We need a low guided vehicle that drives under our parts trolleys, couples to them and tows them on their own castors along the magnetic tape already on the floor. Most aisles are dead ends, so it has to work equally well both ways without turning round. A full trolley is 500 kg and takes up to 350 N to pull. The trolleys are 1,200 mm long, with 450 mm clear between the castors and the underside at 330 mm. Near each end there's a slot across the bottom frame, open above, 50 mm along the trolley by 210 mm across, with the slot centres 880 mm apart.

Aim for at least 40 m/min on the straights and 1 m radius bends, slower if need be. The floor is dry concrete with falls up to 2% and dips up to 8 mm. A charge must last an 8-hour shift: roughly 40% towing, 35% running empty, 25% waiting. Keep it under 1.9 m long and 200 kg, because it rides a small goods lift. People walk these aisles, so it must stop within 1 m with a full trolley and meet ISO 3691-4, and the stop buttons must be in reach with a trolley overhead. If one dies, two people should be able to push it clear, and one person should be able to lift out the battery.

We'll build 150 a year and want parts and labour under €9,500 each. We're a sheet-metal and machining shop: no money for moulds or dies, and only two fitters on final assembly.

## Design

## What the trolley and floor demand

The deck must pass under 330 mm, and the coupling must then reach well into the slots. The body gets about 400 mm of the 450 mm between castors.

- **Pull:** 350 N for the trolley. The vehicle at 169 kg adds 169 × 9.81 × (0.02 rolling + 0.02 fall) = 66 N, so 416 N in all.
- **Holding on a 2% fall:** 669 × 9.81 × 0.02 = 131 N.
- **Energy:** I estimate a mean of 170 W (40% at 240 W, 35% at 135 W, 25% at 35 W, plus starts), so 8 hours take 1,360 Wh.

## Running both ways round a 1 m bend

| Choice | Options | Decision |
|---|---|---|
| Running gear | One steered drive and fixed wheels 800 mm behind, or a swivelling drive module at each end | Fixed wheels run at √(1000² − 800²) = 600 mm radius and cut in by 400 mm. Two modules both follow the tape. |
| Steering | One driven wheel and a steering motor per end, or two driven wheels per end | With two driven wheels, each needs 416/2 × 0.075 = 15.6 N m; my 200 W drive gives 14. Four equal drives steer by speed difference and save two steering motors, which serves the price. |
| Motor position | On the wheel axis, or beside it with a chain | Two 160 mm motors and two 40 mm wheels fill 400 mm; the skirts leave 392. Chains it is. |
| Suspension | Swing arm or upright posts | A 200 mm arm pivoted 150 mm up loses 260 × 150/200 = 195 N of wheel load on the brakes one way. The remaining 355 N grips 213 N, so the wheels lock. Posts keep the load constant. |

The length follows. The battery tub ends at y = ±169. Each module turns about y = ±400, and its tape sensor's corner sweeps 218 mm, from 182 to 618. The nose wall stands at 624, the casters at 720 and the bumper at 850. The stop buttons on the noses lie beyond the trolley's ends at 600.

## Grip, drive and brakes

Two springs press each module down with 3.0 N/mm × 41 mm = 123 N each. With its own weight, a module puts about 550 N on the floor. At a friction of 0.6 each tyre grips 165 N, or 147 N at full droop.

| Axis | Needs | Has |
|---|---|---|
| Drive wheel | 416/4 × 0.075 = 7.8 N m | 14 N m rated |
| Swivel | about 3 N m of tyre scrub | (165 − 104) × 0.28 = 17 N m from speed difference |
| Hitch crank | 3.6 N m free; 8 to 10 under full pull | 8 N m rated, 16 peak |

Roll (±4°), suspension (±10 mm) and casters are passive.

The gearhead (20:1) and sprockets (29/19) give 30.5:1 and 98 rpm on 150 mm tyres. The brake gives 0.32 × 30.5/0.075 = 130 N at each tyre, below its grip even at droop, so on the straight no wheel should lock.

The lower ball bush on each post stands 216 mm above the floor, 50 mm below the upper one. It takes 267/50.5 = 5.3 times a wheel's pull: 690 N on the brakes, against a static rating of 2,700 N. At tyre slip the lower of the two swivel bearings, 19 mm apart, takes 330 × 188.5/19 = 3.3 kN.

The swivel drives within ±40°; an 800 mm bend needs only 30°. A switch stops the vehicle beyond 40°.

## Coupling without stalling

A single pin under the slot's centre would land in the swivel housing, so two 25 mm pins straddle it at x = ±80. Springs lift them and a crank pulls them down. If a pin meets the frame beside a slot, it waits and springs up when the slot arrives; a motor pushing it up would stall. The stroke is 50 mm, so the pins reach 36 mm past the trolley's underside.

In a brake stop the trolley pushes with 521 × 500/669 = 389 N; I allow 430 N. On one pin, 53 mm above its upper liner, that bends the hollow section to 430 × 53/1265 = 18 MPa. The worm locks itself, and the crank runs 2 mm past the stroke so its follower is clear of the raised yoke.

## A body of load-bearing sheet

A tube frame beside the wheels loses: 30 mm tubes and 2 mm skins in a 410 mm body leave 346 mm, and the wheels sweep 351. So 4 mm side plates are both skin and beam. Moulded noses are ruled out by tooling. Laser-cut sheet needs none, and asks for inside bend radii equal to the thickness.

| Pieces | Material | Process |
|---|---|---|
| Side plates, tub, caster decks, nose walls | S235, 4 and 8 mm | laser, fold, weld, powder coat |
| Cross rails | S235 bar, 40 × 15 | saw, drill |
| Noses, panels, covers, lid | S235, 2 and 3 mm | laser, fold; noses also weld |
| Base plates, carriers, guide plates | S235, 8 and 10 mm | laser, tap |
| Axle seats, roll lugs | S235 | mill |
| Hubs, spindles, swivel housings; cranks | C45 | turn; mill |
| Axles | 42CrMo4 | turn, grind |
| Tow pins, suspension posts | hardened shaft steel | turn, grind |
| Pin bushes, spacers | 11SMnPb30 | turn |
| Yokes and feet | S355 | laser, weld |
| Chain guards, tape sensor brackets | 5052 aluminium, which leaves the tape's field alone | laser, fold; guards also weld |
| Motor mounts; guide housings | 6061 aluminium | mill; turn |
| Wear plates | stainless 304 | laser |

Gearmotors, chains, tyres, bearings, casters, sensors, drivers and switchgear are bought.

## Battery, cables and stopping

A 25.6 V, 60 Ah lithium iron phosphate pack holds 1,536 Wh and weighs 14 kg. Lead-acid at 35 Wh/kg and 80% discharge would weigh 49 kg and take the vehicle to 204 kg, over the lift's limit.

Motor and tape sensor cables pass up through each spindle's 26 mm bore, then through a loop that takes up the twist. Leads to the rear follow the side walls, so the pack lifts straight out.

A stop field or button starts a ramp at 0.6 m/s², still steering. A pressed edge or lost supply closes the brakes at once.

## Building and servicing it

The frame is welded and coated first. Modules and hitches are built on the bench. Each module is lifted in from below and screwed to the rails from above, and its hitch goes over it. Switchgear, battery, noses, panels and covers follow. Chain guards slide off endwise, and a jack screw sets each chain.

## Check against the brief

| Target | Verdict |
|---|---|
| Fits under 330, between 450 | Met: 318 mm over the wear-plate screws, which leaves 4 mm with the trolley in an 8 mm dip, 403 mm over the side ports, 405 mm with the casters swung sideways |
| Slots 880 apart, 50 × 210 | Pins fit with ±12.5 mm each way; stopping accuracy to be tested |
| 500 kg, 350 N | Met by calculation on dry floor; needs friction of 0.42 at full droop |
| 40 m/min | Met: 46 |
| 1 m bends | Swivel met; heel not shown even at 0.2 m/s: it asks 60 N m of the casters' 65, or of 59 in a dip; casters with a shorter trail must be worked out, then tested with a full trolley on a 2% fall across the bend |
| 8 mm dips | Met for a single dip: ±10 mm of travel |
| 8 hours | Not shown: the estimate fits a new pack, but its 240 W for towing is below the 416 N × 0.77 m/s = 320 W of the full pull, so a larger pack is needed if towing draws over 240 + (1,536 − 1,360)/3.2 h = 295 W on average; about 7.2 h at 80% capacity, so packs must be renewed at 1,360/1,536 = 89%, which shortens their service life; nothing is spare by then, so the mean draw is to be measured |
| 1.9 m, 200 kg | Met: 1.70 m; 169 kg estimated, to be weighed |
| Stop within 1 m | Met by calculation: 0.51 m on the brakes down a 2% fall, plus 0.08 m for each 0.1 s of reaction |
| ISO 3691-4 | Missed: the infrared sensors carry no safety rating, and the 20 mm edge can't absorb a 0.5 m stop. Before it runs among people, each nose needs a safety laser scanner of PL d that stops it short of contact. Still to be worked out are its fields, a pocket with a clear view across the trolley's path (a compact scanner is about 80 mm wide, the present pocket 62 mm), and two more inputs at the safety relay, whose 20 are all taken: two scanners with two channels each need four, and the infrared stop fields would free two; the model still shows only the infrared sensors and lacks the scanners, their pockets and those inputs; the price counts against the €9,500 |
| Stop buttons in reach | Met: one on each nose, its centre nominally 65 mm or more beyond the trolley's end, 52 mm at the end of the pins' play |
| Push clear | To be tested; a key position or four hand levers release the brakes |
| Battery by one person | Met: 14 kg, two handles |
| €9,500 | Not costed: parts and shop hours must be added up before release, and the two safety scanners come on top; served by four equal drives, no steering motors and no moulds |
| 150 a year, two fitters | Open: each vehicle may take 2/150 of a fitter's year, so final assembly must be timed on the first one |

Heel is the thinnest margin. The casters carry about 560 N and, trailing inward, resist 560 × 0.116 = 65 N m. A brake stop in an S-bend asks 430 × sin 15° × 0.33 = 37 N m, and I estimate 31 N m for an 800 mm bend at 0.5 m/s. Together they exceed it, and the body would lean until the roll stops meet at 4°. A 2% fall across the bend adds the trolley's 500 × 9.81 × 0.02 × (0.33 − 0.147) = 18 N m about the roll pivot. The controller must therefore hold bends to 0.2 m/s, a limit that isn't in the model yet: their share falls to 31 × (0.2/0.5)² = 5 N m, and the sum of all three to 60 N m. But an 8 mm dip under the casters at one end moves 8 × 6.0 = 48 N to the springs, and the casters then resist only 512 × 0.116 = 59 N m.

design.py (build123d, millimetres) builds the pieces and their assembly, and ends with product, the parts list, where each made piece names the folder of its shop programs. Its other words: bodies: what moves as one, the first standing still; joins: how the copies of a body hold; joints: a tree, each at 0 in the pose drawn; stops: copies that meet at the end of a range; couples: gears, screws, belts and cables; followers: pushed along until they touch; rolls: how it runs on the floor; springs: their two ends; cables: drawn only; order: each copy with the way it comes from, and how far; show: about six seconds of the product at work; along: threaded on before the wire is fixed; carries: the load of its use; yearly: how many are made in a year; spec: the ratings, loads, sizes and flows of such a product; drives: what moves each axis; tolerances: datums, sizes and fits that matter, by piece. Part 1 of 4:

FILE: design.py
"""Two-way tunnel towing AGV: a welded sheet body, two sprung swivelling drive modules and two twin-pin hitches."""

import math

from build123d import *



# ---------------------------------------------------------------- standard sizes
PITCH = {3: 0.5, 4: 0.7, 5: 0.8, 6: 1, 8: 1.25, 10: 1.5}  # ISO metric coarse
CLEAR = {3: 3.4, 4: 4.5, 5: 5.5, 6: 6.6, 8: 9, 10: 11}  # ISO 273 medium
CLINCH_HOLE = 5.4  # for an M4 clinch nut
DOWEL_D, DOWEL_LENGTH, DOWEL_DEPTH = 5, 14, 9  # ISO 2338
SINK_D, SINK_HOLE = 9, 4.8  # countersink for ISO 10642 M4
THIN, COVER_T, FRAME_T, HEAVY, PLATE_T = 2, 3, 4, 6, 8  # sheet gauges; each is bent at an inside radius of its thickness

# ---------------------------------------------------------------- body
HALF = 200  # half the width
INNER = HALF - FRAME_T
SKIRT_Z, NOSE_Z, DECK_Z = 30, 255, 315
LEDGE_Z = DECK_Z - COVER_T
DECK_HALF, LEDGE_X = 195, 155
DECK_Y, STEP_Y, LID_Y, SEAM = 600, 625, 180, 1
ARCH_Z, ARCH_FOOT, ARCH_TOP = 165, (172, 652), (205, 622)
NOTCH_Z, NOTCH_FOOT, NOTCH_TOP = 66, (682, 752), (702, 741)
CHEVRON = [(772, NOTCH_Z), (801, 150), (781, 249)]  # end of the side plate
NOSE_GAP = 4
SIDE_FOLD = [(HALF, SKIRT_Z), (HALF, NOSE_Z), (DECK_HALF, LEDGE_Z), (LEDGE_X, LEDGE_Z)]
LEAN = (HALF - DECK_HALF) / (LEDGE_Z - NOSE_Z)
COVER_FOLD = [(-LID_Y - SEAM / 2, DECK_Z), (-DECK_Y, DECK_Z), (-STEP_Y, NOSE_Z + 1.5)]
COVER_SCREW_X, LID_SCREW_Y, COVER_SCREW_Y = 170, 140, (215, 355, 495)
PULL_X, PULL_SIZE = 138, (18, 60)
WEAR_SIZE, WEAR_T, WEAR_SCREWS_AT = (290, 60), 1.5, (250, 34)
WINDOW, WINDOW_Z, WINDOW_R = (280, 116), 165, 6
VENT, VENT_Z, VENT_PITCH, VENT_COUNT = (24, 8), 72, 16, 11  # a row of slots under each side light airs the battery bay
PORT_Y, PORT_Z, PORT_D = -507, 210, 46  # the charge socket behind its cap, and the sounder at the other end

BAY_Y, TUB_TOP = 169, 300  # battery bay
BAY_FLOOR = SKIRT_Z + FRAME_T
TUB_FOLD = [(-BAY_Y, TUB_TOP), (-BAY_Y, SKIRT_Z), (BAY_Y, SKIRT_Z), (BAY_Y, TUB_TOP)]
LANE_X, LANE_Z, LOW_LANE_Z, GROMMET_D, LEAD_HOLE, BUMPER_LEAD_D = 168, 268, 190, 26, 16, 12  # cable ways, each wide enough for an M8 plug
RAIL_W, RAIL_T, RAIL_Z, RAIL_Y = 40, 15, 281, (65, -160)  # cross rails
RAIL_LENGTH = 2 * (INNER - (RAIL_Z + RAIL_T / 2 - NOSE_Z) * LEAN)
EYE_X = 45  # threads for DIN 580 M8 lifting eyes, under the end covers
CASTER_Z, WALL_Y = 102, 624  # caster deck and nose wall
CASTER_TOP = CASTER_Z + PLATE_T
TIE_X, TIE_WINDOW = 146, (25, 20)  # cable ties under the rails

# ---------------------------------------------------------------- nose
BROW_Y, FACE_Y, LIP_Y = 795, 828, 816
BROW_Z, CHIN_Z, LIP_Z, NOSE_FOOT = 217, 74, 36, 18
NOSE_FOLD = [(-622, NOSE_Z), (-BROW_Y, NOSE_Z), (-FACE_Y, BROW_Z), (-FACE_Y, CHIN_Z), (-LIP_Y, LIP_Z), (-LIP_Y, NOSE_FOOT)]
BROW = Vector(0, FACE_Y - BROW_Y, NOSE_Z - BROW_Z).normalized()  # up the brow
BROW_OUT = Vector(0, -BROW.Z, BROW.Y)
CHIN = Vector(0, FACE_Y - LIP_Y, LIP_Z - CHIN_Z).normalized()  # down the chin
CHIN_OUT = Vector(0, CHIN.Z, -CHIN.Y)
NOSE_SCREW_X, NOSE_SCREW_Z, NOSE_SCREW_UP, BRACKET_W, BRACKET_T = 172, 88, 25, 24, HEAVY
RECESS_W, RELIEF_W, RECESS_UP, RECESS_DOWN = 62, 2, 14, 31  # the last two run along brow and chin
POCKET_Y, POCKET_Z, POCKET_DEEP, POCKET_SCREW, EAR_SIZE = 760, (42, 229), 53, (46, -772), (22, 20)
POCKET_FOLD = [(s * (RECESS_W / 2 + THIN), y) for s in (1, -1) for y in (-FACE_Y, THIN - POCKET_Y)[::s]]
SENSOR_SIZE, SENSOR_Z, SENSOR_CAP, SENSOR_LEAD_Z = (36, 64, 84), 47, 28, 182  # its face lies 17 behind the tip of the safety edge
SENSOR_SCREW_Y, SENSOR_SCREW_Z = -817, (70, 120)
SENSOR_FOLD = [(SENSOR_SIZE[0] / 2 + FRAME_T, SENSOR_SCREW_Y - 8), (SENSOR_SIZE[0] / 2 + FRAME_T, -POCKET_Y), (-18, -POCKET_Y)]
BUMPER_Y, BUMPER_Z, BUMPER_H, BUMPER_DEEP, BUMPER_SCREW_X, BUMPER_LEAD_X = 850, 27, 20, 14, (-150, 0, 150), -55

PANEL_SIZE, PANEL_Y = (376, 134), -696
PANEL_TOP = NOSE_Z + THIN
PANEL_OPENING, PANEL_SCREWS_AT = (348, 122), (364, 116)
SCREEN_X, SCREEN_BEZEL, SCREEN_CUT, SCREEN_SCREWS_AT = -66, (208, 120), (192, 106), (200, 112)
BUTTON_HOLE, SMALL_HOLE = 22.3, 16.2  # IEC 60947-5-1
BUTTONS = [(80, -652 - 43 * k) for k in range(3)]
STOP_AT, KEY_AT, SOCKET_AT, ANTENNA_AT = (139, -734), (157, -676), (120, -684), (132, -648)
REAR_STOP_AT, REAR_BUTTON_AT = (148, -665), BUTTONS[0]  # rear panel
# The battery isolator stands on the rear panel, clear of the trolley and below the deck's height
ISOLATOR_AT, ISOLATOR_HOLE, ISOLATOR_FLANGE, ISOLATOR_SCREWS_AT = (-110, -670), 52, (68, 68, 6), (54, 54)
ISOLATOR_DEEP, ISOLATOR_STUDS, ISOLATOR_STUD = 42, ((-8, 10), (8, -10)), 14
HANDLE_D, HANDLE_GRIP, HANDLE_STEM, HANDLE_COLLAR = 46, (56, 12, 24), (12, 10), (18, 3)

# ---------------------------------------------------------------- drive module
MODULE_Y = 400
WHEEL_D, WHEEL_W, TRACK, RIM_D, BAND_T, BAND_PRESS = 150, 40, 280, 100, 5, 0.15  # press-on tyre 150/40-100
AXLE_Z, AXLE_D, AXLE_MIDDLE, JOURNAL_D = WHEEL_D / 2, 25, 28, 20
WHEEL_BEARING, WHEEL_BEARING_Z = (20, 47, 14), (-28, -4)  # 6204 with C4 clearance
SPROCKET_SEAT, SPROCKET_PCD, SPROCKET_T, SPROCKET_Z = 54, 66, 5, -34
HUB_OUTSIDE = [(SPROCKET_SEAT - 1, -34), (SPROCKET_SEAT - 0.05, -33.5), (SPROCKET_SEAT - 0.05, -29), (76, -29), (76, -22), (RIM_D + 4, -22), (RIM_D + 4, -20),
               (RIM_D + BAND_PRESS, -20), (RIM_D + BAND_PRESS, 18), (RIM_D - 1, 20)]
PRESS, HUB_PRESS = 0.02, 0.01  # outer rings are pressed into N7 seats; the wheel hub's are M7, as the tyre band closes them further
HUB_SEAT = WHEEL_BEARING[1] - HUB_PRESS
HUB_INSIDE = [(48, -34), (HUB_SEAT, -33.5), (HUB_SEAT, -14), (41, -14), (41, -4), (HUB_SEAT, -4), (HUB_SEAT, 9.5), (48, 10), (76, 10), (86, 20)]
SHOULDER_X, AXLE_END = TRACK / 2 + WHEEL_BEARING_Z[0], TRACK / 2 + 9.5
WASHER_D, WASHER_T = 28, 4
CHAIN_PITCH, ROLLER_D, MOTOR_TEETH, WHEEL_TEETH, GEARHEAD = 9.525, 6.35, 19, 29, 20  # ISO 606 06B-1
MOTOR_Y, MOTOR_X, MOTOR_SQUARE, MOTOR_PILOT, MOTOR_PCD, MOTOR_SHAFT = -103.7, 88, 90, 40, 104, 18  # 46 links
BASE_SIZE, BASE_Z, BASE_T, BASE_HOLE = (232, 320), 126, PLATE_T, 44
BASE_TOP = BASE_Z + BASE_T
MOUNT_T, MOUNT_W, MOUNT_BELOW, MOUNT_SCREW_Y = 12, 96, 47, (-24, -4, 16)
SLACKEN, TENSION = 1.5, 4.5  # travel of the motor in its slots, enough for 2% of chain wear
SEAT_X, SEAT_T, SEAT_W, SEAT_BELOW, SEAT_SCREW_Y, SEAT_DOWEL_Y = 92, 16, 60, 22, 13, 24
AXLE_COLLAR = SEAT_X - SEAT_T / 2 - 0.1  # shoulders between the seats set both chain lines
JACK_Z, JACK_LENGTH, JACK_THREAD = 97, 45, 20  # a screw through the axle seat pushes the motor mount against the chain's pull
LEVER_REACH, LEVER_W, LEVER_T, LEVER_STOP, MOTOR_LENGTH = 44, 8, 6, 25, 160  # hand release of the brake
GUARD_X, GUARD_Z, GUARD_Y, GUARD_TOP_END, TONGUE_X = 132, 21, (-BASE_SIZE[1] / 2, 56), -30, TRACK / 2 - WHEEL_W / 2 - 3  # its end clears the motor mount by 1.8 at full take-up
GUARD_SCREW_X, GUARD_SCREW_Y = 108, (-140, -45)
GUARD_FOLD = [(85, GUARD_Z), (GUARD_X, GUARD_Z), (GUARD_X, BASE_TOP + THIN), (GUARD_SCREW_X - 7, BASE_TOP + THIN)]
GUARD_EDGE = [(-62, -48), (-79, -20), (-79, 20), (-62, 48)]  # follows the tyre
GUARD_END = (32, BASE_Z - 1 - GUARD_Z - THIN)
SHIELD_X, SHIELD_Z, SHIELD_SCREW_Y = SEAT_X - SEAT_T / 2 - THIN, (24, 124), 23
SHIELD_FOLD = [(TONGUE_X, GUARD_Y[1]), (SHIELD_X, GUARD_Y[1]), (SHIELD_X, -54)]
TAPE_Y, TAPE_Z, TAPE_SIZE, TAPE_BRACKET_W, TAPE_SCREW_X, TAPE_FOOT, TAPE_PLUG = -175, 30, (176, 25, 35), 144, 55, (45, -147), (-77, -11)
TAPE_FOLD = [(-135, BASE_TOP + COVER_T), (TAPE_Y, BASE_TOP + COVER_T), (TAPE_Y, TAPE_Z + 2)]  # bracket and chain guard are aluminium, so as not to bend the tape's field
ROLL_Z, ROLL_RANGE, TRUNNION_D, BUSH_D = 147, 4, 12, 16
TRUNNION_THREAD = (10, 16)  # ISO 7379; the tips end short of the spindle's cable bore
LUG_Y, LUG_T, LUG_W, LUG_H, LUG_SCREW_X, LUG_DOWEL_X = 40, 16, 62, 25, 22, 13
SWIVEL_Z, SWIVEL_RANGE, SWIVEL_BEARING, SPACER_H = 162, 90, (40, 68, 15), 4  # 6008
HEAD_FLAT, SPINDLE_BORE, RELIEF_D, KEY_W, KEY_ROOT = 29.8, 26, 37.5, 6, 17.5
SPINDLE_THREAD = (53, 65)  # M40 x 1.5 for a KM8 locknut, which clamps bearings and stop finger at 80 N m
SPINDLE_OUTSIDE = [(62, -10.8), (62, 12), (47, 12), (47, 15), (40, 15), (40, 50), (RELIEF_D, 50), (RELIEF_D, 53), (38, 53), (40, 54), (40, 64), (38, 65), (34.9, 65), (34.9, 71.5), (34, 72)]
SPINDLE_INSIDE = [(SPINDLE_BORE + 4, -10.8), (SPINDLE_BORE, -8.8), (SPINDLE_BORE, 70.5), (SPINDLE_BORE + 3, 72)]
HOUSING_D, HOUSING_FLANGE, HOUSING_PCD, HOUSING_SEAT = 84, 112, 100, SWIVEL_BEARING[1] - PRESS
HOUSING_FLANGE_T = 9
HOUSING_OUTSIDE = [(HOUSING_FLANGE - 1, 0), (HOUSING_FLANGE, 0.5), (HOUSING_FLANGE, HOUSING_FLANGE_T), (HOUSING_D - 0.1, HOUSING_FLANGE_T), (HOUSING_D - 0.1, 33), (HOUSING_D - 2, 34)]
HOUSING_INSIDE = [(69, 0), (HOUSING_SEAT, 0.5), (HOUSING_SEAT, 15), (62, 15), (62, 19), (HOUSING_SEAT, 19), (HOUSING_SEAT, 33.5), (69, 34)]
FINGER_Z, FINGER_W, FINGER_REACH, NUT_H = SWIVEL_Z + 2 * (SWIVEL_BEARING[2] + SPACER_H), 24, 58, 9
STOP_X, STOP_D, STOP_H = 50, 16, 26
STOP_Y = -(FINGER_W + STOP_D) / 2
ENCODER_Y, ENCODER_Z, ENCODER_POST, ENCODER_SCREW_X = 68, 213, (25, 15), 6.5
# The vehicle never runs sideways: its flanks have no sensors, and only its casters would keep it from heeling. An 800 curve takes 30 degrees
# of swivel. A sector on the stop finger keeps the swivel switch on within STEER_RANGE; beyond it the safety relay stops the vehicle, and the
# rest of the way to the stop posts is for service.
STEER_RANGE, SECTOR_R, SWIVEL_SWITCH_Y, SWIVEL_SWITCH_T, SWIVEL_SWITCH_FACE = 40, 44, (31, ENCODER_Y + 8), 8, 37
SWIVEL_SWITCH_Z = ENCODER_Z - SWIVEL_SWITCH_T  # its face looks down on the sector across 2 mm
# The module slides on two upright posts, so driving and braking leave its wheel load as it is: 550 N, of which the springs give 245.
CARRIER_Z, CARRIER_T, TRAVEL = SWIVEL_Z + HOUSING_FLANGE_T, 10, 10
CARRIER_TOP = CARRIER_Z + CARRIER_T
CARRIER_HALF = [(60, -28), (62, -15), (92, -15), (106, -30), (150, -30), (150, 30), (100, 38), (24, 80)]
POST_X, POST_D, POST_SEAT = 120, 30, 20
POST_TOP = LEDGE_Z - TRAVEL - 2
POST_OUTSIDE = [(POST_SEAT - 1, 0.5 - CARRIER_T), (POST_SEAT + 0.04, 1 - CARRIER_T), (POST_SEAT + 0.04, 0), (POST_D - 0.04, 0), (POST_D - 0.04, POST_TOP - CARRIER_TOP - 1), (POST_D - 2, POST_TOP - CARRIER_TOP)]
HANGER_Z, HANGER_SCREW_X = RAIL_Z - PLATE_T, 128
HANGER_HALF = [(58, 45), (58, 14), (106, -30), (106, -180), (138, -180), (138, -40), (157, -14), (157, 14), (138, 40), (138, 85)]
BALL_BUSH, SLEEVE_D, SLEEVE_FLANGE, SLEEVE_PCD = (POST_D, 40, 50), 47, (72, 12), 60  # KH3050
SLEEVE_FOOT = CARRIER_TOP + TRAVEL - HANGER_Z  # the foot of the guide housing is the bump stop
SLEEVE_TOP = SLEEVE_FOOT + 2 * BALL_BUSH[2] + 1
SLEEVE_OUTSIDE = [(SLEEVE_D - 1, SLEEVE_FOOT), (SLEEVE_D, SLEEVE_FOOT + 0.5), (SLEEVE_D, -SLEEVE_FLANGE[1]), (SLEEVE_FLANGE[0], -SLEEVE_FLANGE[1]), (SLEEVE_FLANGE[0], 0), (SLEEVE_D, 0), (SLEEVE_D, SLEEVE_TOP - 0.5), (SLEEVE_D - 1, SLEEVE_TOP)]
SLEEVE_INSIDE = [(BALL_BUSH[1] + 1, SLEEVE_FOOT), (BALL_BUSH[1], SLEEVE_FOOT + 0.5), (BALL_BUSH[1], SLEEVE_TOP - 0.5), (BALL_BUSH[1] + 1, SLEEVE_TOP)]
DROOP_AT, DROOP_D, DROOP_LENGTH, DROOP_THREAD, DROOP_HEAD = (72, 26), 10, RAIL_Z + TRAVEL - CARRIER_TOP, (8, 13), (16, 7)  # ISO 7379; its head on the guide plate is the droop stop
SPRING_WIRE, SPRING_D, SPRING_COILS, SPRING_FREE = 4, 58, 5.5, 121
SPRING_FITTED = HANGER_Z - SLEEVE_FLANGE[1] - CARRIER_TOP

# ---------------------------------------------------------------- hitch
PIN_X, PIN_Y, PIN_D, PIN_BORE, PIN_NECK, STROKE = 80, -40, 25, 16, 22, 50
PIN_TOP = DECK_Z + WEAR_T
HITCH_Z, HITCH_HALF, HITCH_SCREW_X = RAIL_Z + RAIL_T, 118, 100
HITCH_TOP = HITCH_Z + HEAVY
# The yoke arches over the swivel housing in the plane of the pins. Heights are with the pins down.
YOKE_Z, YOKE_TOP, YOKE_T, YOKE_BAR, YOKE_LEG, YOKE_PLAY, FOOT_D, FOOT_W = 183, 224, 10, 16, (52, 62), 0.3, 36, 16
PIN_FOOT, PIN_DEPTH, CLIP_GROOVE = -14, 130, (21, 1.3)  # groove for DIN 471 22 x 1.2
PIN_OUTSIDE = [(PIN_NECK - 1, PIN_FOOT), (PIN_NECK, PIN_FOOT + 0.5), (PIN_NECK, -PLATE_T - CLIP_GROOVE[1]), (CLIP_GROOVE[0], -PLATE_T - CLIP_GROOVE[1]), (CLIP_GROOVE[0], -PLATE_T), (PIN_NECK, -PLATE_T),
               (PIN_NECK, YOKE_PLAY), (PIN_D - 1, YOKE_PLAY), (PIN_D - 0.06, YOKE_PLAY + 0.5), (PIN_D - 0.06, PIN_TOP - YOKE_Z - 2), (PIN_D - 4, PIN_TOP - YOKE_Z)]
GUIDE_D, GUIDE_PCD, GUIDE_FLANGE, WIPER, LINER = 34, 48, 5, (31, 5), (PIN_D, 28, 20)  # liners to ISO 3547
# A pin that slips off the trolley's frame springs up against its buffer, and the crank turns on until its follower is clear of the yoke
BUFFER, OVERTRAVEL = (PIN_D, GUIDE_D, 6), 2
GUIDE_FOOT, GUIDE_TOP = YOKE_Z + STROKE + BUFFER[2] - HITCH_TOP, PIN_TOP - HITCH_TOP
GUIDE_OUTSIDE = [(GUIDE_D - 1, GUIDE_FOOT), (GUIDE_D, GUIDE_FOOT + 0.5), (GUIDE_D, 0), (60, 0), (60, GUIDE_FLANGE), (36, GUIDE_FLANGE), (36, GUIDE_TOP)]
GUIDE_INSIDE = [(LINER[1] + 1, GUIDE_FOOT), (LINER[1], GUIDE_FOOT + 0.5), (LINER[1], GUIDE_TOP - WIPER[1]), (WIPER[0], GUIDE_TOP - WIPER[1]), (WIPER[0], GUIDE_TOP)]
HITCH_FLOOR, HITCH_WALL, HITCH_EAR, HITCH_FRAME_SCREW_X, HITCH_FRAME_SCREW_Y = 164, -71, 30, (-80, -35, 35, 80), -87
LIFT_Z = HITCH_FLOOR + FRAME_T
HITCH_FOLD = [(-19, LIFT_Z), (HITCH_WALL + FRAME_T, LIFT_Z), (HITCH_WALL + FRAME_T, HITCH_Z), (-99, HITCH_Z)]
LIFT_WIRE, LIFT_D, LIFT_COILS, LIFT_FREE, LIFT_FITTED = 1.6, 15, 48, 260, YOKE_Z + PIN_FOOT + PIN_DEPTH - LIFT_Z  # 46 N with the pin up, 75 N down
LIFT_GUIDE, LIFT_HOLE, CAP_SIZE, CAP_PITCH = (10, 70, 18), 19, (42, 26), 30  # the guide is an ISO 2341 pin; its head floats in the hole and lines up with the tow pin
FOLLOWER_D, STUD_PLAIN, THROW = 16, 8, (STROKE + OVERTRAVEL) / 2  # CF6: stud 6 x 16, its last 8 threaded M6
CRANK_Z, CRANK_Y, CRANK_T, CRANK_BOSS, CRANK_TIP, CRANK_SHAFT = YOKE_TOP + FOLLOWER_D / 2 + THROW, -63, 16, 14, 8, 12
CRANK_KEY, CRANK_KEYWAY = 4, 7.8  # DIN 6885 4 x 4
WORM_BOX, WORM_CAN, WORM_CAN_AT, WORM_END, WORM_SCREWS_AT = (60, 60, 54), 50, (-26, 27), 100, (40, 40)
SWITCH_X, SWITCH_GAP, SWITCH_Z = -43, 1.5, (YOKE_TOP - YOKE_BAR + 1, YOKE_TOP + STROKE - 1)

# ---------------------------------------------------------------- casters and electrics
CASTER_X, CASTER_Y, CASTER_D, TRAIL, CASTER_BOLTS_AT = 140, -720, 75, 24, (70, 50)  # the wheels swing through the notches in the skirt
READER_Y, READER_SIZE, READER_DROP, READER_SCREWS_AT = -690, (76, 76, 25), 35, [(-28, -28), (28, 28)]
RADIO_AT, RADIO_SIZE, RADIO_SCREW_X = (110, -720), (76, 34, 24), 46  # it stands between the caster bolts
HUB_Y, HUB_SIZE, HUB_SCREW_X = -660, (200, 50, 25), 92
DRIVER_Z, DRIVER_SIZE, DRIVER_SCREWS_AT = 232, (164, 45, 80), (192, 40)
BATTERY_SIZE, BATTERY_Y, STRAP_X, STRAP_W, STRAP_PITCH, TRAY_LIP = (260, 160, 215), 70, 146, 60, 36, 28
BATTERY_Z = BAY_FLOOR + THIN
BATTERY_TOP = BATTERY_Z + BATTERY_SIZE[2]
PAD_T = 7  # the 10 mm sponge pad under the strap, as squeezed
TRAY_HALF, STRAP_LEG, STRAP_TOP = BATTERY_SIZE[1] / 2 + 1 + THIN, BATTERY_SIZE[0] / 2 + 1 + COVER_T, BATTERY_TOP + PAD_T + COVER_T
TRAY_FOLD = [(-TRAY_HALF, BAY_FLOOR + TRAY_LIP), (-TRAY_HALF, BAY_FLOOR), (TRAY_HALF, BAY_FLOOR), (TRAY_HALF, BAY_FLOOR + TRAY_LIP)]
STRAP_FOLD = [(s * x, z) for s in (1, -1) for x, z in [(STRAP_X + 8, BATTERY_Z + COVER_T), (STRAP_LEG, BATTERY_Z + COVER_T), (STRAP_LEG, STRAP_TOP)][::s]]
DIN_Y, DIN_LENGTH, DIN_SCREW_X, DIN_H = -90, 306, 146, 7.5  # EN 60715 35 x 7.5
SHELF_Z, SHELF_W, SHELF_SCREW = 215, 180, (60, 186)
SHELF_FOLD = [(-45, SHELF_Z), (-BAY_Y + FRAME_T, SHELF_Z), (-BAY_Y + FRAME_T, SHELF_SCREW[1] - 10)]
BOARD_SIZE, BOARD_T, BOARD_Y, BOARD_Z = (170, 100), 1.6, -102, 225
BOARD_HOLES = [(x, y) for x in (-80, 0, 80) for y in (-45, 45)]
BOARD_PLUGS = {"supply": (-62, -42), "hitch supply": (-58, 0), "front trunk": (-74, -20), "rear trunk": (-74, 20), "front driver": (18, 43), "rear driver": (38, 43), "safety": (58, -43),
               "right lamp": (60, 43), "left lamp": (-62, 43), "sounder": (-44, 43), "battery": (-22, 43)}
DIFFUSER_SIZE, DIFFUSER_T, DIFFUSER_FLANGE, STUDS_AT, LAMP_GAP = (312, 132), 8, 3, (296, 60), 10
LAMP_SIZE, LAMP_PLUG = (310, 76), (-134, 16)
LAMP_X = INNER - DIFFUSER_FLANGE - LAMP_GAP - BOARD_T

# ---------------------------------------------------------------- helpers
LOW, HIGH = (Align.CENTER, Align.CENTER, Align.MIN), (Align.CENTER, Align.CENTER, Align.MAX)
UP, DOWN, RIGHT, LEFT, BACK, FRONT = (0, 0, 1), (0, 0, -1), (1, 0, 0), (-1, 0, 0), (0, 1, 0), (0, -1, 0)
SIGNS = (1, -1)
HALF_TURNS = (Location(), Rot(0, 0, 180))
MODULE = Pos(0, -MODULE_Y, 0)


def facing(x, y, z, way=UP):
    """A place whose z axis points along way."""
    return Plane((x, y, z), z_dir=way).location


def corners(size, x=0, y=0):
    return [(x + sx * size[0] / 2, y + sy * size[1] / 2) for sx in SIGNS for sy in SIGNS]


def circle(pcd, count, start=0):
    return [(pcd / 2 * math.cos(a), pcd / 2 * math.sin(a)) for a in (math.radians(start + 360 * k / count) for k in range(count))]


def level(points, z, way=UP):
    return [facing(x, y, z, way) for x, y in points]


def twice(places):
    """The places, and the same half a turn further."""
    return [turn * p for turn in HALF_TURNS for p in places]


def symmetric(half):
    return [*half, *[(-u, v) for u, v in half[::-1]]]


def inset(path, t):
    """The line that runs t to the left of path."""
    ways = [(Vector(b) - Vector(a)).normalized() for a, b in zip(path, path[1:])]
    left = [Vector(-w.Y, w.X) for w in ways]
    return [tuple(Vector(p) + (a + b) * (t / (1 + a.dot(b))))[:2] for p, a, b in zip(path, [left[0], *left], [*left, left[-1]])]


def folded(path, t):
    """Section of a bent sheet: path is one face, and the metal lies to its left."""
    other = inset(path, t)
    with BuildSketch() as section:
        Polygon(*path, *other[::-1], align=None)
        for a, b, c, opposite in zip(path, path[1:], path[2:], other[1:]):
            turns_left = (Vector(b) - Vector(a)).cross(Vector(c) - Vector(b)).Z > 0
            for point, radius in zip((opposite, b) if turns_left else (b, opposite), (t, 2 * t)):
                fillet(section.vertices().sort_by_distance(point)[0], radius)
    return section.sketch


def turned(outside, inside=()):
    """Half section of a round piece from its (diameter, z) rows."""
    inside = inside or [(0, outside[0][1]), (0, outside[-1][1])]
    with BuildSketch(Plane.XZ) as section:
        Polygon(*[(d / 2, z) for d, z in [*outside, *inside[::-1]]], align=None)
    return section.sketch


def holes(places, d, depth):
    """Holes that start at the places and run against their z axes."""
    with Locations(*places):
        Cylinder(d / 2, depth, align=HIGH, mode=Mode.SUBTRACT)


def core_depth(d, depth):
    return depth + 3 * PITCH[d]


def tapped(places, d, depth):
    """Blind threads, drilled three pitches deeper."""
    holes(places, d, depth)
    holes(places, d - PITCH[d], core_depth(d, depth))


def dowel_holes(places):
    """Blind and reamed, ending in the drill's point."""
    holes(places, DOWEL_D, DOWEL_DEPTH)
    with Locations(*[p * Pos(0, 0, -DOWEL_DEPTH) for p in places]):
        Cone(0, DOWEL_D / 2, 0.3 * DOWEL_D, align=HIGH, mode=Mode.SUBTRACT)


def countersunk(places, t):
    holes(places, SINK_HOLE, t)
    with Locations(*places):
        Cone(SINK_HOLE / 2, SINK_D / 2, (SINK_D - SINK_HOLE) / 2, align=HIGH, mode=Mode.SUBTRACT)


# ---------------------------------------------------------------- hole patterns that two pieces share
LID_SCREWS = level(corners((2 * COVER_SCREW_X, 2 * LID_SCREW_Y)), DECK_Z)
COVER_SCREWS = level([(s * COVER_SCREW_X, -y) for s in SIGNS for y in COVER_SCREW_Y], DECK_Z)
LEDGE_THREADS = level([(COVER_SCREW_X, s * y) for s in SIGNS for y in (LID_SCREW_Y, *COVER_SCREW_Y)], LEDGE_Z)
WEAR_THREADS = level(corners(WEAR_SCREWS_AT, 0, PIN_Y - MODULE_Y), DECK_Z)
STUDS = [facing(HALF, y, z, RIGHT) for y, z in corners(STUDS_AT, 0, WINDOW_Z)]
BRACKET_THREADS = [facing(0, -FACE_Y + THIN, NOSE_SCREW_Z, FRONT), facing(*(Vector(0, -FACE_Y, BROW_Z) + BROW * NOSE_SCREW_UP - BROW_OUT * THIN), BROW_OUT)]
NOSE_SCREWS = [Pos(s * NOSE_SCREW_X, 0, 0) * p * Pos(0, 0, THIN) for p in BRACKET_THREADS for s in SIGNS]
BRACKET_KNEE = inset(NOSE_FOLD, THIN)[2]
BRACKET_FOLD = [(BRACKET_KNEE[0] + 38 * BROW.Y, BRACKET_KNEE[1] + 38 * BROW.Z), BRACKET_KNEE, (BRACKET_KNEE[0], CHIN_Z + 4)]
PANEL_SCREWS = corners(PANEL_SCREWS_AT, 0, PANEL_Y)
SCREEN_SCREWS = corners(SCREEN_SCREWS_AT, SCREEN_X, PANEL_Y)
ISOLATOR_SCREWS = corners(ISOLATOR_SCREWS_AT, *ISOLATOR_AT)
CASTER_BOLTS = [p for s in SIGNS for p in corners(CASTER_BOLTS_AT, s * CASTER_X, CASTER_Y)]
POCKET_SCREWS = [(s * POCKET_SCREW[0], POCKET_SCREW[1]) for s in SIGNS]
HUB_SCREWS = [(s * HUB_SCREW_X, HUB_Y) for s in SIGNS]
READER_SCREWS = [(x, READER_Y + y) for x, y in READER_SCREWS_AT]
DECK_LEADS = [(BUMPER_LEAD_X, -802), (0, READER_Y - 20)]
POCKET_LEAD, BUMPER_LEAD = facing(0, THIN - POCKET_Y, SENSOR_LEAD_Z, BACK), facing(BUMPER_LEAD_X, THIN - LIP_Y, BUMPER_Z, BACK)
RADIO_SCREWS = [(RADIO_AT[0] + s * RADIO_SCREW_X, RADIO_AT[1]) for s in SIGNS]
DECK_THREADS = {8: level(CASTER_BOLTS, CASTER_TOP), 5: level(POCKET_SCREWS + HUB_SCREWS + READER_SCREWS + RADIO_SCREWS, CASTER_TOP)}
SENSOR_THREADS = [facing(0, -POCKET_Y, z, BACK) for z in (CASTER_TOP + 12, CASTER_TOP + 40)]
SENSOR_SCREWS = [facing(SENSOR_FOLD[0][0], SENSOR_SCREW_Y, z, RIGHT) for z in SENSOR_SCREW_Z]
BUMPER_SCREWS = [facing(x, -LIP_Y - COVER_T, BUMPER_Z, FRONT) for x in BUMPER_SCREW_X]
DRIVER_THREADS = [facing(x, -BAY_Y, z, FRONT) for x, z in corners(DRIVER_SCREWS_AT, 0, DRIVER_Z)]
SHELF_THREADS = [facing(s * SHELF_SCREW[0], -BAY_Y + FRAME_T, SHELF_SCREW[1], BACK) for s in SIGNS]
DIN_THREADS = level([(s * DIN_SCREW_X, DIN_Y) for s in SIGNS], BAY_FLOOR)
STRAP_THREADS = level(corners((2 * STRAP_X, STRAP_PITCH), 0, BATTERY_Y), BAY_FLOOR)
TUB_THREADS = twice(DRIVER_THREADS) + SHELF_THREADS + DIN_THREADS + STRAP_THREADS
TUB_GROMMETS = [(s * LANE_X, z) for s in SIGNS for z in (LANE_Z, DRIVER_Z)]
RAIL_THREADS = level([(s * x, 0) for s in SIGNS for x in (HITCH_SCREW_X, EYE_X)], RAIL_T / 2)
RAIL_HOLES = level([(s * HANGER_SCREW_X, 0) for s in SIGNS], RAIL_T / 2)
TIE_THREADS = level([(s * TIE_X, 0) for s in SIGNS], -RAIL_T / 2, DOWN)
SPROCKET_THREADS = level(circle(SPROCKET_PCD, 4), SPROCKET_Z + SPROCKET_T, DOWN)
MOTOR_BOLTS = circle(MOTOR_PCD, 4, 45)
MOUNT_THREADS = [facing(AXLE_Z - BASE_Z, y, MOUNT_T / 2, LEFT) for y in MOUNT_SCREW_Y]
MOUNT_SCREWS = [(MOTOR_X + MOUNT_T / 2, MOTOR_Y + y) for y in MOUNT_SCREW_Y]
SEAT_THREADS = [facing(AXLE_Z - BASE_Z, s * SEAT_SCREW_Y, 0, LEFT) for s in SIGNS]
SEAT_DOWELS = [facing(AXLE_Z - BASE_Z, s * SEAT_DOWEL_Y, 0, LEFT) for s in SIGNS]
SEAT_SET, SEAT_JACK = facing(SEAT_BELOW, 0, 0, RIGHT), facing(AXLE_Z - JACK_Z, -SEAT_W / 2, 0, FRONT)
JACK_WAY, JACK_ACCESS = facing(AXLE_Z - JACK_Z, SEAT_W / 2, 0, BACK), facing(SEAT_X, GUARD_Y[1], JACK_Z, BACK)
SHIELD_THREADS = level([(0, s * SHIELD_SCREW_Y) for s in SIGNS], -SEAT_T / 2, DOWN)
LUG_THREADS = [facing(s * LUG_SCREW_X, BASE_TOP - ROLL_Z, 0, FRONT) for s in SIGNS]
LUG_DOWELS = [facing(s * LUG_DOWEL_X, BASE_TOP - ROLL_Z, 0, FRONT) for s in SIGNS]
TAPE_FEET = [(s * TAPE_FOOT[0], TAPE_FOOT[1]) for s in SIGNS]
GUARD_SCREWS = [(GUARD_SCREW_X, y) for y in GUARD_SCREW_Y]
BASE_THREADS = twice(level(TAPE_FEET + GUARD_SCREWS, BASE_T))
BASE_DOWELS = level(corners((2 * SEAT_X, 2 * SEAT_DOWEL_Y)) + corners((2 * LUG_DOWEL_X, 2 * LUG_Y)), BASE_T)
TAPE_HOLES = [facing(s * TAPE_SCREW_X, TAPE_Y, TAPE_Z + TAPE_SIZE[2] / 2, FRONT) for s in SIGNS]
TRUNNION_THREADS = twice([facing(0, -HEAD_FLAT, 0, FRONT)])
HOUSING_SCREWS = circle(HOUSING_PCD, 4, 45)
STOP_POSTS = [(s * STOP_X, STOP_Y) for s in SIGNS]
ENCODER_SCREWS = [(s * ENCODER_SCREW_X, ENCODER_Y) for s in SIGNS]
DROOP_SCREWS = symmetric([DROOP_AT])
CARRIER_THREADS = {8: level(STOP_POSTS + DROOP_SCREWS, CARRIER_T), 4: level(ENCODER_SCREWS, CARRIER_T)}
POSTS = [(s * POST_X, 0) for s in SIGNS]
SLEEVE_BOLTS = circle(SLEEVE_PCD, 4)
SLEEVE_SCREWS = [(x + u, y + v) for x, y in POSTS for u, v in SLEEVE_BOLTS]
HANGER_SCREWS = [(s * HANGER_SCREW_X, y) for s in SIGNS for y in RAIL_Y]
PINS = [(s * PIN_X, PIN_Y) for s in SIGNS]
GUIDE_BOLTS = circle(GUIDE_PCD, 3, 90)
GUIDE_SCREWS = [(x + u, y + v) for x, y in PINS for u, v in GUIDE_BOLTS]
HITCH_SCREWS = [(s * HITCH_SCREW_X, y) for s in SIGNS for y in RAIL_Y]
HITCH_FRAME_SCREWS = [(x, HITCH_FRAME_SCREW_Y) for x in HITCH_FRAME_SCREW_X]
CAP_SCREWS = [(x, y + s * CAP_PITCH / 2) for x, y in PINS for s in SIGNS]
WORM_SCREWS = [facing(x, HITCH_WALL + FRAME_T, z, BACK) for x, z in corners(WORM_SCREWS_AT, 0, CRANK_Z)]
CRANK_SET = facing(0, CRANK_BOSS, CRANK_T / 2, BACK)
FOLLOWER_SEAT = facing(0, -THROW, 0, DOWN)
END_THREAD, EDGE_THREAD, SMALL_DEPTH = 19, 13, 8  # depths of the M8 threads in shaft ends, of threads in the edges of blocks, and of blind M4 threads


# ---------------------------------------------------------------- frame
def make_side_plate():
    band = [(620, CHEVRON[-1][1]), (620, NOSE_Z + 3), (600.5, 304), (595, 304), (595, DECK_Z)]
    half = [(ARCH_FOOT[0], SKIRT_Z), (ARCH_TOP[0], ARCH_Z), (ARCH_TOP[1], ARCH_Z), (ARCH_FOOT[1], SKIRT_Z), (NOTCH_FOOT[0], SKIRT_Z), (NOTCH_TOP[0], NOTCH_Z), *CHEVRON, *band]
    with BuildPart() as part:
        extrude(Plane.XZ * folded(SIDE_FOLD, FRAME_T), FACE_Y, both=True)
        with BuildSketch(Plane.YZ) as side:
            Polygon(*symmetric(half), align=None)
            fillet([v for v in side.vertices() if v.Y in (ARCH_Z, SKIRT_Z)], 8)
            with Locations((0, WINDOW_Z)):
                RectangleRounded(*WINDOW, WINDOW_R, mode=Mode.SUBTRACT)
            with Locations((0, VENT_Z)), GridLocations(VENT_PITCH, 0, VENT_COUNT, 1):
                SlotOverall(*VENT, rotation=90, mode=Mode.SUBTRACT)
            with Locations((PORT_Y, PORT_Z)):
                Circle(PORT_D / 2, mode=Mode.SUBTRACT)
        extrude(amount=HALF + 1, mode=Mode.INTERSECT)
        holes(LEDGE_THREADS, 4, FRAME_T)
        holes(STUDS, 4, FRAME_T)
    return part.part


def make_battery_tub():
    with BuildPart() as part:
        extrude(Plane.YZ * folded(TUB_FOLD, FRAME_T), INNER, both=True)
        with BuildSketch(Plane.XZ):
            Polygon(*symmetric([(INNER, 0), (INNER, NOSE_Z - 1), (INNER - (TUB_TOP - NOSE_Z + 1) * LEAN, TUB_TOP)]), align=None)
            with Locations(*TUB_GROMMETS):
                Circle(GROMMET_D / 2, mode=Mode.SUBTRACT)
        extrude(amount=BAY_Y + 1, both=True, mode=Mode.INTERSECT)
        holes(TUB_THREADS, 4, FRAME_T)
    return part.part


def make_cross_rail():
    with BuildPart() as part:
        with BuildSketch(Plane.XZ):
            Polygon(*symmetric([(RAIL_LENGTH / 2 - s * RAIL_T / 2 * LEAN, s * RAIL_T / 2) for s in (-1, 1)]), align=None)
        extrude(amount=RAIL_W / 2, both=True)
        holes(RAIL_THREADS, 8, RAIL_T)
        holes(RAIL_HOLES, CLEAR[8], RAIL_T)
        tapped(TIE_THREADS, 4, SMALL_DEPTH)
    return part.part


def make_caster_deck():
    front, notch = BRACKET_KNEE[0] + BRACKET_T, RECESS_W / 2 + THIN + 2
    with BuildPart() as part:
        with BuildSketch(Plane.XY.offset(CASTER_Z)):
            Polygon(*symmetric([(notch, -POCKET_Y + THIN + 2), (notch, front), (INNER - 8, front), (INNER - 8, -778), (INNER, -778), (INNER, -WALL_Y)]), align=None)
            with Locations(*DECK_LEADS):
                Circle(LEAD_HOLE / 2, mode=Mode.SUBTRACT)
        extrude(amount=PLATE_T)
        for d, places in DECK_THREADS.items():
            holes(places, d, PLATE_T)
    return part.part


def make_nose_wall():
    with BuildPart() as part:
        with BuildSketch():
            Rectangle(2 * INNER, NOSE_Z - THIN - CASTER_TOP, align=(Align.CENTER, Align.MIN))
            with Locations(*[(x, LOW_LANE_Z - CASTER_TOP) for x in (-LANE_X, 0, LANE_X)]):
                Circle(GROMMET_D / 2, mode=Mode.SUBTRACT)
        extrude(amount=FRAME_T)
    return part.part


def make_nose_bracket():
    with BuildPart() as part:
        extrude(Plane.YZ * folded(BRACKET_FOLD, BRACKET_T), BRACKET_W / 2, both=True)
        holes(BRACKET_THREADS, 5, BRACKET_T)
    return part.part


# ---------------------------------------------------------------- covers
def make_nose():
    top, foot = Vector(0, -FACE_Y, BROW_Z) + BROW * RECESS_UP, Vector(0, -FACE_Y, CHIN_Z) + CHIN * RECESS_DOWN
    recess = [top + BROW_OUT * 20, top - BROW_OUT * 10, foot - CHIN_OUT * 10, foot + CHIN_OUT * 20]
    with BuildPart() as part:
        extrude(Plane.YZ * folded(NOSE_FOLD, THIN), HALF, both=True)
        with BuildSketch(Plane.YZ):
            Polygon(*[(p.Y, p.Z) for p in recess], align=None)
        extrude(amount=RECESS_W / 2, both=True, mode=Mode.SUBTRACT)
        # a relief cut from the recess to the lower edge lets each side of the recess bend on its own
        with Locations(((RELIEF_W - RECESS_W) / 2, -LIP_Y, CHIN_Z)):
            Box(RELIEF_W, 40, CHIN_Z, align=HIGH, mode=Mode.SUBTRACT)
        with BuildSketch(Plane.XY.offset(NOSE_Z - THIN)):
            with Locations((0, PANEL_Y)):
                RectangleRounded(*PANEL_OPENING, 2)
        extrude(amount=THIN, mode=Mode.SUBTRACT)
        holes(level(PANEL_SCREWS, NOSE_Z), CLINCH_HOLE, THIN)
        holes(NOSE_SCREWS, CLEAR[5] + 0.5, THIN)
        holes([facing(x, -LIP_Y, BUMPER_Z, FRONT) for x in BUMPER_SCREW_X], CLEAR[4], THIN)
        holes([BUMPER_LEAD], BUMPER_LEAD_D, THIN)
    return part.part


def make_nose_cheek():
    inside = inset(NOSE_FOLD, THIN)
    seam = [(-y - NOSE_GAP, z) for y, z in CHEVRON]
    with BuildPart() as part:
        with BuildSketch() as cheek:
            Polygon(*inside[1:], (-NOTCH_FOOT[1], NOSE_FOOT), (-NOTCH_TOP[1], NOTCH_Z - SEAM), (seam[0][0], NOTCH_Z - SEAM), seam[1], (seam[2][0], inside[0][1]), align=None)
            for corner, radius in zip(inside[1:5], (THIN, THIN, THIN, 2 * THIN)):
                fillet(cheek.vertices().sort_by_distance(corner)[0], radius)
        extrude(amount=THIN / 2, both=True)
    return part.part


def make_end_cover():
    with BuildPart() as part:
        extrude(Plane.YZ * folded(COVER_FOLD, COVER_T), HALF, both=True)
        with BuildSketch(Plane.XZ):
            Polygon(*symmetric([(HALF, NOSE_Z - 3), (DECK_HALF, LEDGE_Z - 3), (DECK_HALF, DECK_Z + 1)]), align=None)
        extrude(amount=FACE_Y, both=True, mode=Mode.INTERSECT)
        holes([MODULE * p for p in level(PINS, DECK_Z)], 39, COVER_T)
        holes(WEAR_THREADS, 3, COVER_T)
        countersunk(COVER_SCREWS, COVER_T)
    return part.part


def make_battery_lid():
    with BuildPart() as part:
        with BuildSketch(Plane.XY.offset(LEDGE_Z)):
            RectangleRounded(2 * DECK_HALF, 2 * LID_Y - SEAM, 1)
            with GridLocations(2 * PULL_X, 0, 2, 1):
                RectangleRounded(*PULL_SIZE, 4, mode=Mode.SUBTRACT)
        extrude(amount=COVER_T)
        countersunk(LID_SCREWS, COVER_T)
    return part.part


def make_wear_plate():
    with BuildPart() as part:
        with BuildSketch():
            SlotOverall(*WEAR_SIZE)
            with GridLocations(2 * PIN_X, 0, 2, 1):
                Circle(19, mode=Mode.SUBTRACT)
            with GridLocations(*WEAR_SCREWS_AT, 2, 2):
                Circle(CLEAR[3] / 2 + 0.2, mode=Mode.SUBTRACT)
        extrude(amount=WEAR_T)
    return part.part


def panel(round_holes, screen):
    with BuildPart() as part:
        with BuildSketch():
            with Locations((0, PANEL_Y)):
                RectangleRounded(*PANEL_SIZE, 4)
            if screen:
                with Locations((SCREEN_X, PANEL_Y)):
                    RectangleRounded(*SCREEN_CUT, 1, mode=Mode.SUBTRACT)
        extrude(amount=THIN)
        for d, points in {CLEAR[4] + 0.5: PANEL_SCREWS, **round_holes}.items():
            holes(level(points, THIN), d, THIN)
    return part.part


def make_control_plate():
    return panel({BUTTON_HOLE: [*BUTTONS, STOP_AT, KEY_AT], SMALL_HOLE: [SOCKET_AT, ANTENNA_AT], CLEAR[3]: SCREEN_SCREWS}, screen=True)


def make_rear_plate():
    return panel({BUTTON_HOLE: [REAR_STOP_AT, REAR_BUTTON_AT], ISOLATOR_HOLE: [ISOLATOR_AT], CLEAR[4]: ISOLATOR_SCREWS}, screen=False)


def make_sensor_pocket():
    behind = inset(NOSE_FOLD, THIN + 1)
    with BuildPart() as part:
        extrude(Plane.XY.offset(POCKET_Z[0]) * folded(POCKET_FOLD, THIN), POCKET_Z[1] - POCKET_Z[0], dir=UP)
        with BuildSketch(Plane.YZ):
            Polygon(*behind, (behind[0][0], NOSE_FOOT), align=None)
        extrude(amount=HALF, both=True, mode=Mode.INTERSECT)
        holes([p * Pos(0, 0, THIN) for p in SENSOR_THREADS], CLEAR[4] + 0.5, THIN)
        holes([POCKET_LEAD], LEAD_HOLE, THIN)
    return part.part


def make_pocket_cap():
    with BuildPart() as part:
        with BuildSketch() as cap:
            Rectangle(RECESS_W, POCKET_DEEP, align=(Align.CENTER, Align.MAX))
            chamfer(cap.vertices().group_by(Axis.Y)[-1], THIN)
        extrude(amount=THIN)
    return part.part


def make_pocket_ear():
    with BuildPart() as part:
        with BuildSketch() as ear:
            with Locations((POCKET_FOLD[0][0] - POCKET_SCREW[0], 0)):
                Rectangle(*EAR_SIZE, align=(Align.MIN, Align.CENTER))
            fillet(ear.vertices().group_by(Axis.X)[-1], 5)
        extrude(amount=FRAME_T)
        holes([facing(0, 0, FRAME_T)], CLEAR[5] + 0.5, FRAME_T)
    return part.part


def make_sensor_bracket():
    with BuildPart() as part:
        extrude(Plane.XY.offset(SENSOR_Z + 11) * folded(SENSOR_FOLD, FRAME_T), 100, dir=UP)
        with BuildSketch(Plane.YZ.offset(SENSOR_FOLD[0][0])):
            with Locations(*[(SENSOR_SCREW_Y, z) for z in SENSOR_SCREW_Z]):
                SlotCenterToCenter(4, CLEAR[4], rotation=90)
        extrude(amount=-FRAME_T, mode=Mode.SUBTRACT)
        holes(SENSOR_THREADS, 4, FRAME_T)
    return part.part


BUMPER_SECTION = [(u, s * v) for s in SIGNS for u, v in [(0, BUMPER_H / 2), (-BUMPER_DEEP, BUMPER_H / 2), (-BUMPER_DEEP, 5), (2 - BUMPER_DEEP, 5), (2 - BUMPER_DEEP, 8), (-COVER_T, 8)][::s]]
BUMPER_LENGTH = 2 * HALF - 4

def make_bumper_rail():
    with BuildPart() as part:
        with BuildSketch(Plane.YZ):
            Polygon(*BUMPER_SECTION, align=None)
        extrude(amount=BUMPER_LENGTH / 2, both=True)
        countersunk([facing(x, -COVER_T, 0, FRONT) for x in BUMPER_SCREW_X], COVER_T)
        holes([facing(BUMPER_LEAD_X, -COVER_T, 0, FRONT)], BUMPER_LEAD_D, COVER_T)
    return part.part


def make_diffuser():
    with BuildPart() as part:
        with BuildSketch():
            RectangleRounded(*DIFFUSER_SIZE, WINDOW_R)
        extrude(amount=DIFFUSER_FLANGE)
        with BuildSketch():
            RectangleRounded(WINDOW[0] - 2, WINDOW[1] - 2, WINDOW_R)
        extrude(amount=DIFFUSER_T)
        holes(level(corners(STUDS_AT), DIFFUSER_FLANGE), 5.5, DIFFUSER_FLANGE)
    return part.part


def bare_board(size, points, d):
    with BuildPart() as part:
        Box(*size, BOARD_T, align=LOW)
        holes(level(points, BOARD_T), d, BOARD_T)
    return part.part


def make_lamp_board():
    return bare_board(LAMP_SIZE, corners(STUDS_AT), 5.3)


def make_control_board():
    return bare_board(BOARD_SIZE, BOARD_HOLES, 3.2)


# ---------------------------------------------------------------- bogie
def make_base_plate():
    with BuildPart() as part:
        with BuildSketch():
            RectangleRounded(*BASE_SIZE, 10)
            Circle(BASE_HOLE / 2, mode=Mode.SUBTRACT)
            with GridLocations(0, 200, 1, 2):
                RectangleRounded(120, 56, 10, mode=Mode.SUBTRACT)
            with Locations(*[(s * x, s * (y + (SLACKEN - TENSION) / 2)) for s in SIGNS for x, y in MOUNT_SCREWS]):
                SlotCenterToCenter(SLACKEN + TENSION, CLEAR[6], rotation=90, mode=Mode.SUBTRACT)
        extrude(amount=BASE_T)
        holes(level(corners((2 * SEAT_X, 2 * SEAT_SCREW_Y)), BASE_T), CLEAR[8], BASE_T)
        holes(level(corners((2 * LUG_SCREW_X, 2 * LUG_Y)), BASE_T), CLEAR[6], BASE_T)
        holes(BASE_THREADS, 5, BASE_T)
        holes(BASE_DOWELS, DOWEL_D, BASE_T)
    return part.part


def make_motor_mount():
    with BuildPart() as part:
        with BuildSketch():
            with Locations(((MOUNT_BELOW + AXLE_Z - BASE_Z) / 2, 0)):
                RectangleRounded(MOUNT_BELOW + BASE_Z - AXLE_Z, MOUNT_W, 4)
            Circle(MOTOR_PILOT / 2, mode=Mode.SUBTRACT)
        extrude(amount=MOUNT_T)
        holes(level(MOTOR_BOLTS, MOUNT_T), CLEAR[8], MOUNT_T)
        holes(level(MOTOR_BOLTS, MOUNT_T), 15, 8)
        tapped(MOUNT_THREADS, 6, EDGE_THREAD)
    return part.part


def make_axle_seat():
    with BuildPart() as part:
        with BuildSketch() as block:
            with Locations(((SEAT_BELOW + AXLE_Z - BASE_Z) / 2, 0)):
                Rectangle(SEAT_BELOW + BASE_Z - AXLE_Z, SEAT_W)
            chamfer(block.vertices().group_by(Axis.X)[-1], 8)
            Circle(AXLE_D / 2, mode=Mode.SUBTRACT)
        extrude(amount=SEAT_T / 2, both=True)
        chamfer([e for e in part.edges().filter_by(GeomType.CIRCLE)], 0.5)
        tapped(SEAT_THREADS, 8, EDGE_THREAD + 2)
        dowel_holes(SEAT_DOWELS)
        holes([SEAT_SET], 8, SEAT_BELOW)
        holes([SEAT_JACK], 6, JACK_THREAD)
        holes([JACK_WAY], CLEAR[6], SEAT_W - JACK_THREAD)
        tapped(SHIELD_THREADS, 4, SMALL_DEPTH)
    return part.part


def make_roll_lug():
    with BuildPart() as part:
        with BuildSketch() as block:
            with Locations((0, BASE_TOP - ROLL_Z + LUG_H / 2)):
                Rectangle(LUG_W, LUG_H)
            chamfer(block.vertices().group_by(Axis.Y)[-1], 6)
            Circle(BUSH_D / 2, mode=Mode.SUBTRACT)
        extrude(amount=LUG_T / 2, both=True)
        chamfer([e for e in part.edges().filter_by(GeomType.CIRCLE)], 0.5)
        tapped(LUG_THREADS, 6, EDGE_THREAD + 1)
        dowel_holes(LUG_DOWELS)
    return part.part


AXLE_HALF = [(AXLE_MIDDLE, AXLE_COLLAR), (AXLE_D - 0.04, AXLE_COLLAR), (AXLE_D - 0.04, SHOULDER_X - 0.5), (AXLE_D - 1, SHOULDER_X), (JOURNAL_D, SHOULDER_X), (JOURNAL_D, AXLE_END - 1), (JOURNAL_D - 2, AXLE_END)]


def make_axle():
    with BuildPart() as part:
        revolve(turned([(d, -z) for d, z in AXLE_HALF[::-1]] + AXLE_HALF), Axis.Z)
        tapped([facing(0, 0, AXLE_END), facing(0, 0, -AXLE_END, DOWN)], 8, END_THREAD)
    return part.part


def make_wheel_hub():
    with BuildPart() as part:
        revolve(turned(HUB_OUTSIDE, HUB_INSIDE), Axis.Z)
        tapped(SPROCKET_THREADS, 5, 9)
    return part.part


def ring(bore, d, h):
    with BuildPart() as part:
        Cylinder(d / 2, h, align=LOW)
        Cylinder(bore / 2, h, align=LOW, mode=Mode.SUBTRACT)
    return part.part


WHEEL_SPACER = (JOURNAL_D + 0.2, 26, WHEEL_BEARING_Z[1] - WHEEL_BEARING_Z[0] - WHEEL_BEARING[2])
END_WASHER = (8.5, WASHER_D, WASHER_T)
SWIVEL_SPACER = (SWIVEL_BEARING[0] + 0.2, 47, SPACER_H)


def make_wheel_spacer():
    return ring(*WHEEL_SPACER)


def make_end_washer():
    return ring(*END_WASHER)


def make_chain_guard():
    """It has screws of its own and slides off endwise, so the chain is set and oiled with the motor tight."""
    length, corner = GUARD_Y[1] - GUARD_Y[0], (Align.MIN, Align.MIN, Align.MIN)
    with BuildPart() as part:
        extrude(Plane.XZ.offset(-GUARD_Y[0]) * folded(GUARD_FOLD, THIN), length, dir=BACK)
        with Locations((TONGUE_X, GUARD_EDGE[0][0], 0), (0, GUARD_TOP_END, AXLE_Z)):
            Box(GUARD_X, length, WHEEL_D, align=corner, mode=Mode.SUBTRACT)
        with BuildSketch(Plane.YZ.offset(GUARD_X)):
            Polygon(*[(y, AXLE_Z + z) for y, z in GUARD_EDGE], align=None)
        extrude(amount=-THIN, mode=Mode.SUBTRACT)
        holes(level(GUARD_SCREWS, BASE_TOP + THIN), CLEAR[5] + 0.5, THIN)
    return part.part


def make_guard_end():
    with BuildPart() as part:
        with BuildSketch() as plate:
            Rectangle(*GUARD_END, align=(Align.MAX, Align.MIN))
            chamfer(plate.vertices().sort_by_distance((0, 0))[0], THIN)
        extrude(amount=THIN)
    return part.part


def make_chain_shield():
    with BuildPart() as part:
        extrude(Plane.XY.offset(SHIELD_Z[0]) * folded(SHIELD_FOLD, THIN), SHIELD_Z[1] - SHIELD_Z[0], dir=UP)
        holes([facing(SHIELD_X, 0, AXLE_Z, LEFT)], AXLE_MIDDLE + 3, THIN)
        holes([facing(SHIELD_X, s * SHIELD_SCREW_Y, AXLE_Z, LEFT) for s in SIGNS], CLEAR[4], THIN)
        holes([JACK_ACCESS], CLEAR[6], THIN)
    return part.part


def make_tape_sensor_bracket():
    with BuildPart() as part:
        extrude(Plane.YZ * folded(TAPE_FOLD, COVER_T), TAPE_BRACKET_W / 2, both=True)
        holes(level(TAPE_FEET, BASE_TOP + COVER_T), CLEAR[5] + 0.5, COVER_T)
        holes(TAPE_HOLES, CLINCH_HOLE, COVER_T)
    return part.part


# ---------------------------------------------------------------- swivel and suspension
def make_swivel_spindle():
    with BuildPart() as part:
        revolve(turned(SPINDLE_OUTSIDE, SPINDLE_INSIDE), Axis.Z)
        with GridLocations(0, 2 * (HEAD_FLAT + 5), 1, 2):
            Box(40, 10, 30, mode=Mode.SUBTRACT)
        with BuildSketch(Plane.XZ.offset(-KEY_ROOT)):
            with Locations((0, SPINDLE_THREAD[1])):
                SlotCenterToCenter(2 * (SPINDLE_THREAD[1] - SPINDLE_THREAD[0]), KEY_W, rotation=90)
        extrude(amount=-5, mode=Mode.SUBTRACT)
        holes(TRUNNION_THREADS, 10, HEAD_FLAT)
    return part.part


def make_swivel_housing():
    with BuildPart() as part:
        revolve(turned(HOUSING_OUTSIDE, HOUSING_INSIDE), Axis.Z)
        holes(level(HOUSING_SCREWS, CARRIER_Z - SWIVEL_Z), 6, CARRIER_Z - SWIVEL_Z)
    return part.part


def make_swivel_spacer():
    return ring(*SWIVEL_SPACER)


def make_stop_finger():
    with BuildPart() as part:
        with BuildSketch():
            Circle(28)
            with BuildLine():
                rim = CenterArc((0, 0), SECTOR_R, 90 - STEER_RANGE, 2 * STEER_RANGE)
                Polyline(rim @ 1, (0, 0), rim @ 0)
            make_face()
            Rectangle(FINGER_W, FINGER_REACH, align=(Align.CENTER, Align.MIN))
            Circle(SWIVEL_BEARING[0] / 2 + 0.2, mode=Mode.SUBTRACT)
            with Locations((0, KEY_ROOT + 0.3)):
                Rectangle(KEY_W - 0.3, 5, align=(Align.CENTER, Align.MIN))
        extrude(amount=COVER_T)
    return part.part


def make_carrier():
    with BuildPart() as part:
        with BuildSketch() as plate:
            Polygon(*symmetric(CARRIER_HALF), align=None)
            fillet(plate.vertices(), 6)
            Circle(HOUSING_FLANGE / 2)
            Circle(HOUSING_D / 2 + 0.15, mode=Mode.SUBTRACT)
        extrude(amount=CARRIER_T)
        holes(level(POSTS, CARRIER_T), POST_SEAT, CARRIER_T)
        holes(level(HOUSING_SCREWS, CARRIER_T), CLEAR[6], CARRIER_T)
        for d, places in CARRIER_THREADS.items():
            holes(places, d, CARRIER_T)
    return part.part


def make_guide_plate():
    """The guide housings float in it, and are tightened once the posts are through them."""
    with BuildPart() as part:
        with BuildSketch() as plate:
            Polygon(*symmetric(HANGER_HALF), align=None)
            fillet(plate.vertices(), 8)
            with Locations(*POSTS):
                Circle(SLEEVE_D / 2 + 0.5, mode=Mode.SUBTRACT)
        extrude(amount=PLATE_T)
        holes(level(SLEEVE_SCREWS, PLATE_T), CLEAR[6] + 0.4, PLATE_T)
        holes(level(HANGER_SCREWS, PLATE_T), 8, PLATE_T)
        holes(level(DROOP_SCREWS, PLATE_T), DROOP_D + 2, PLATE_T)
    return part.part
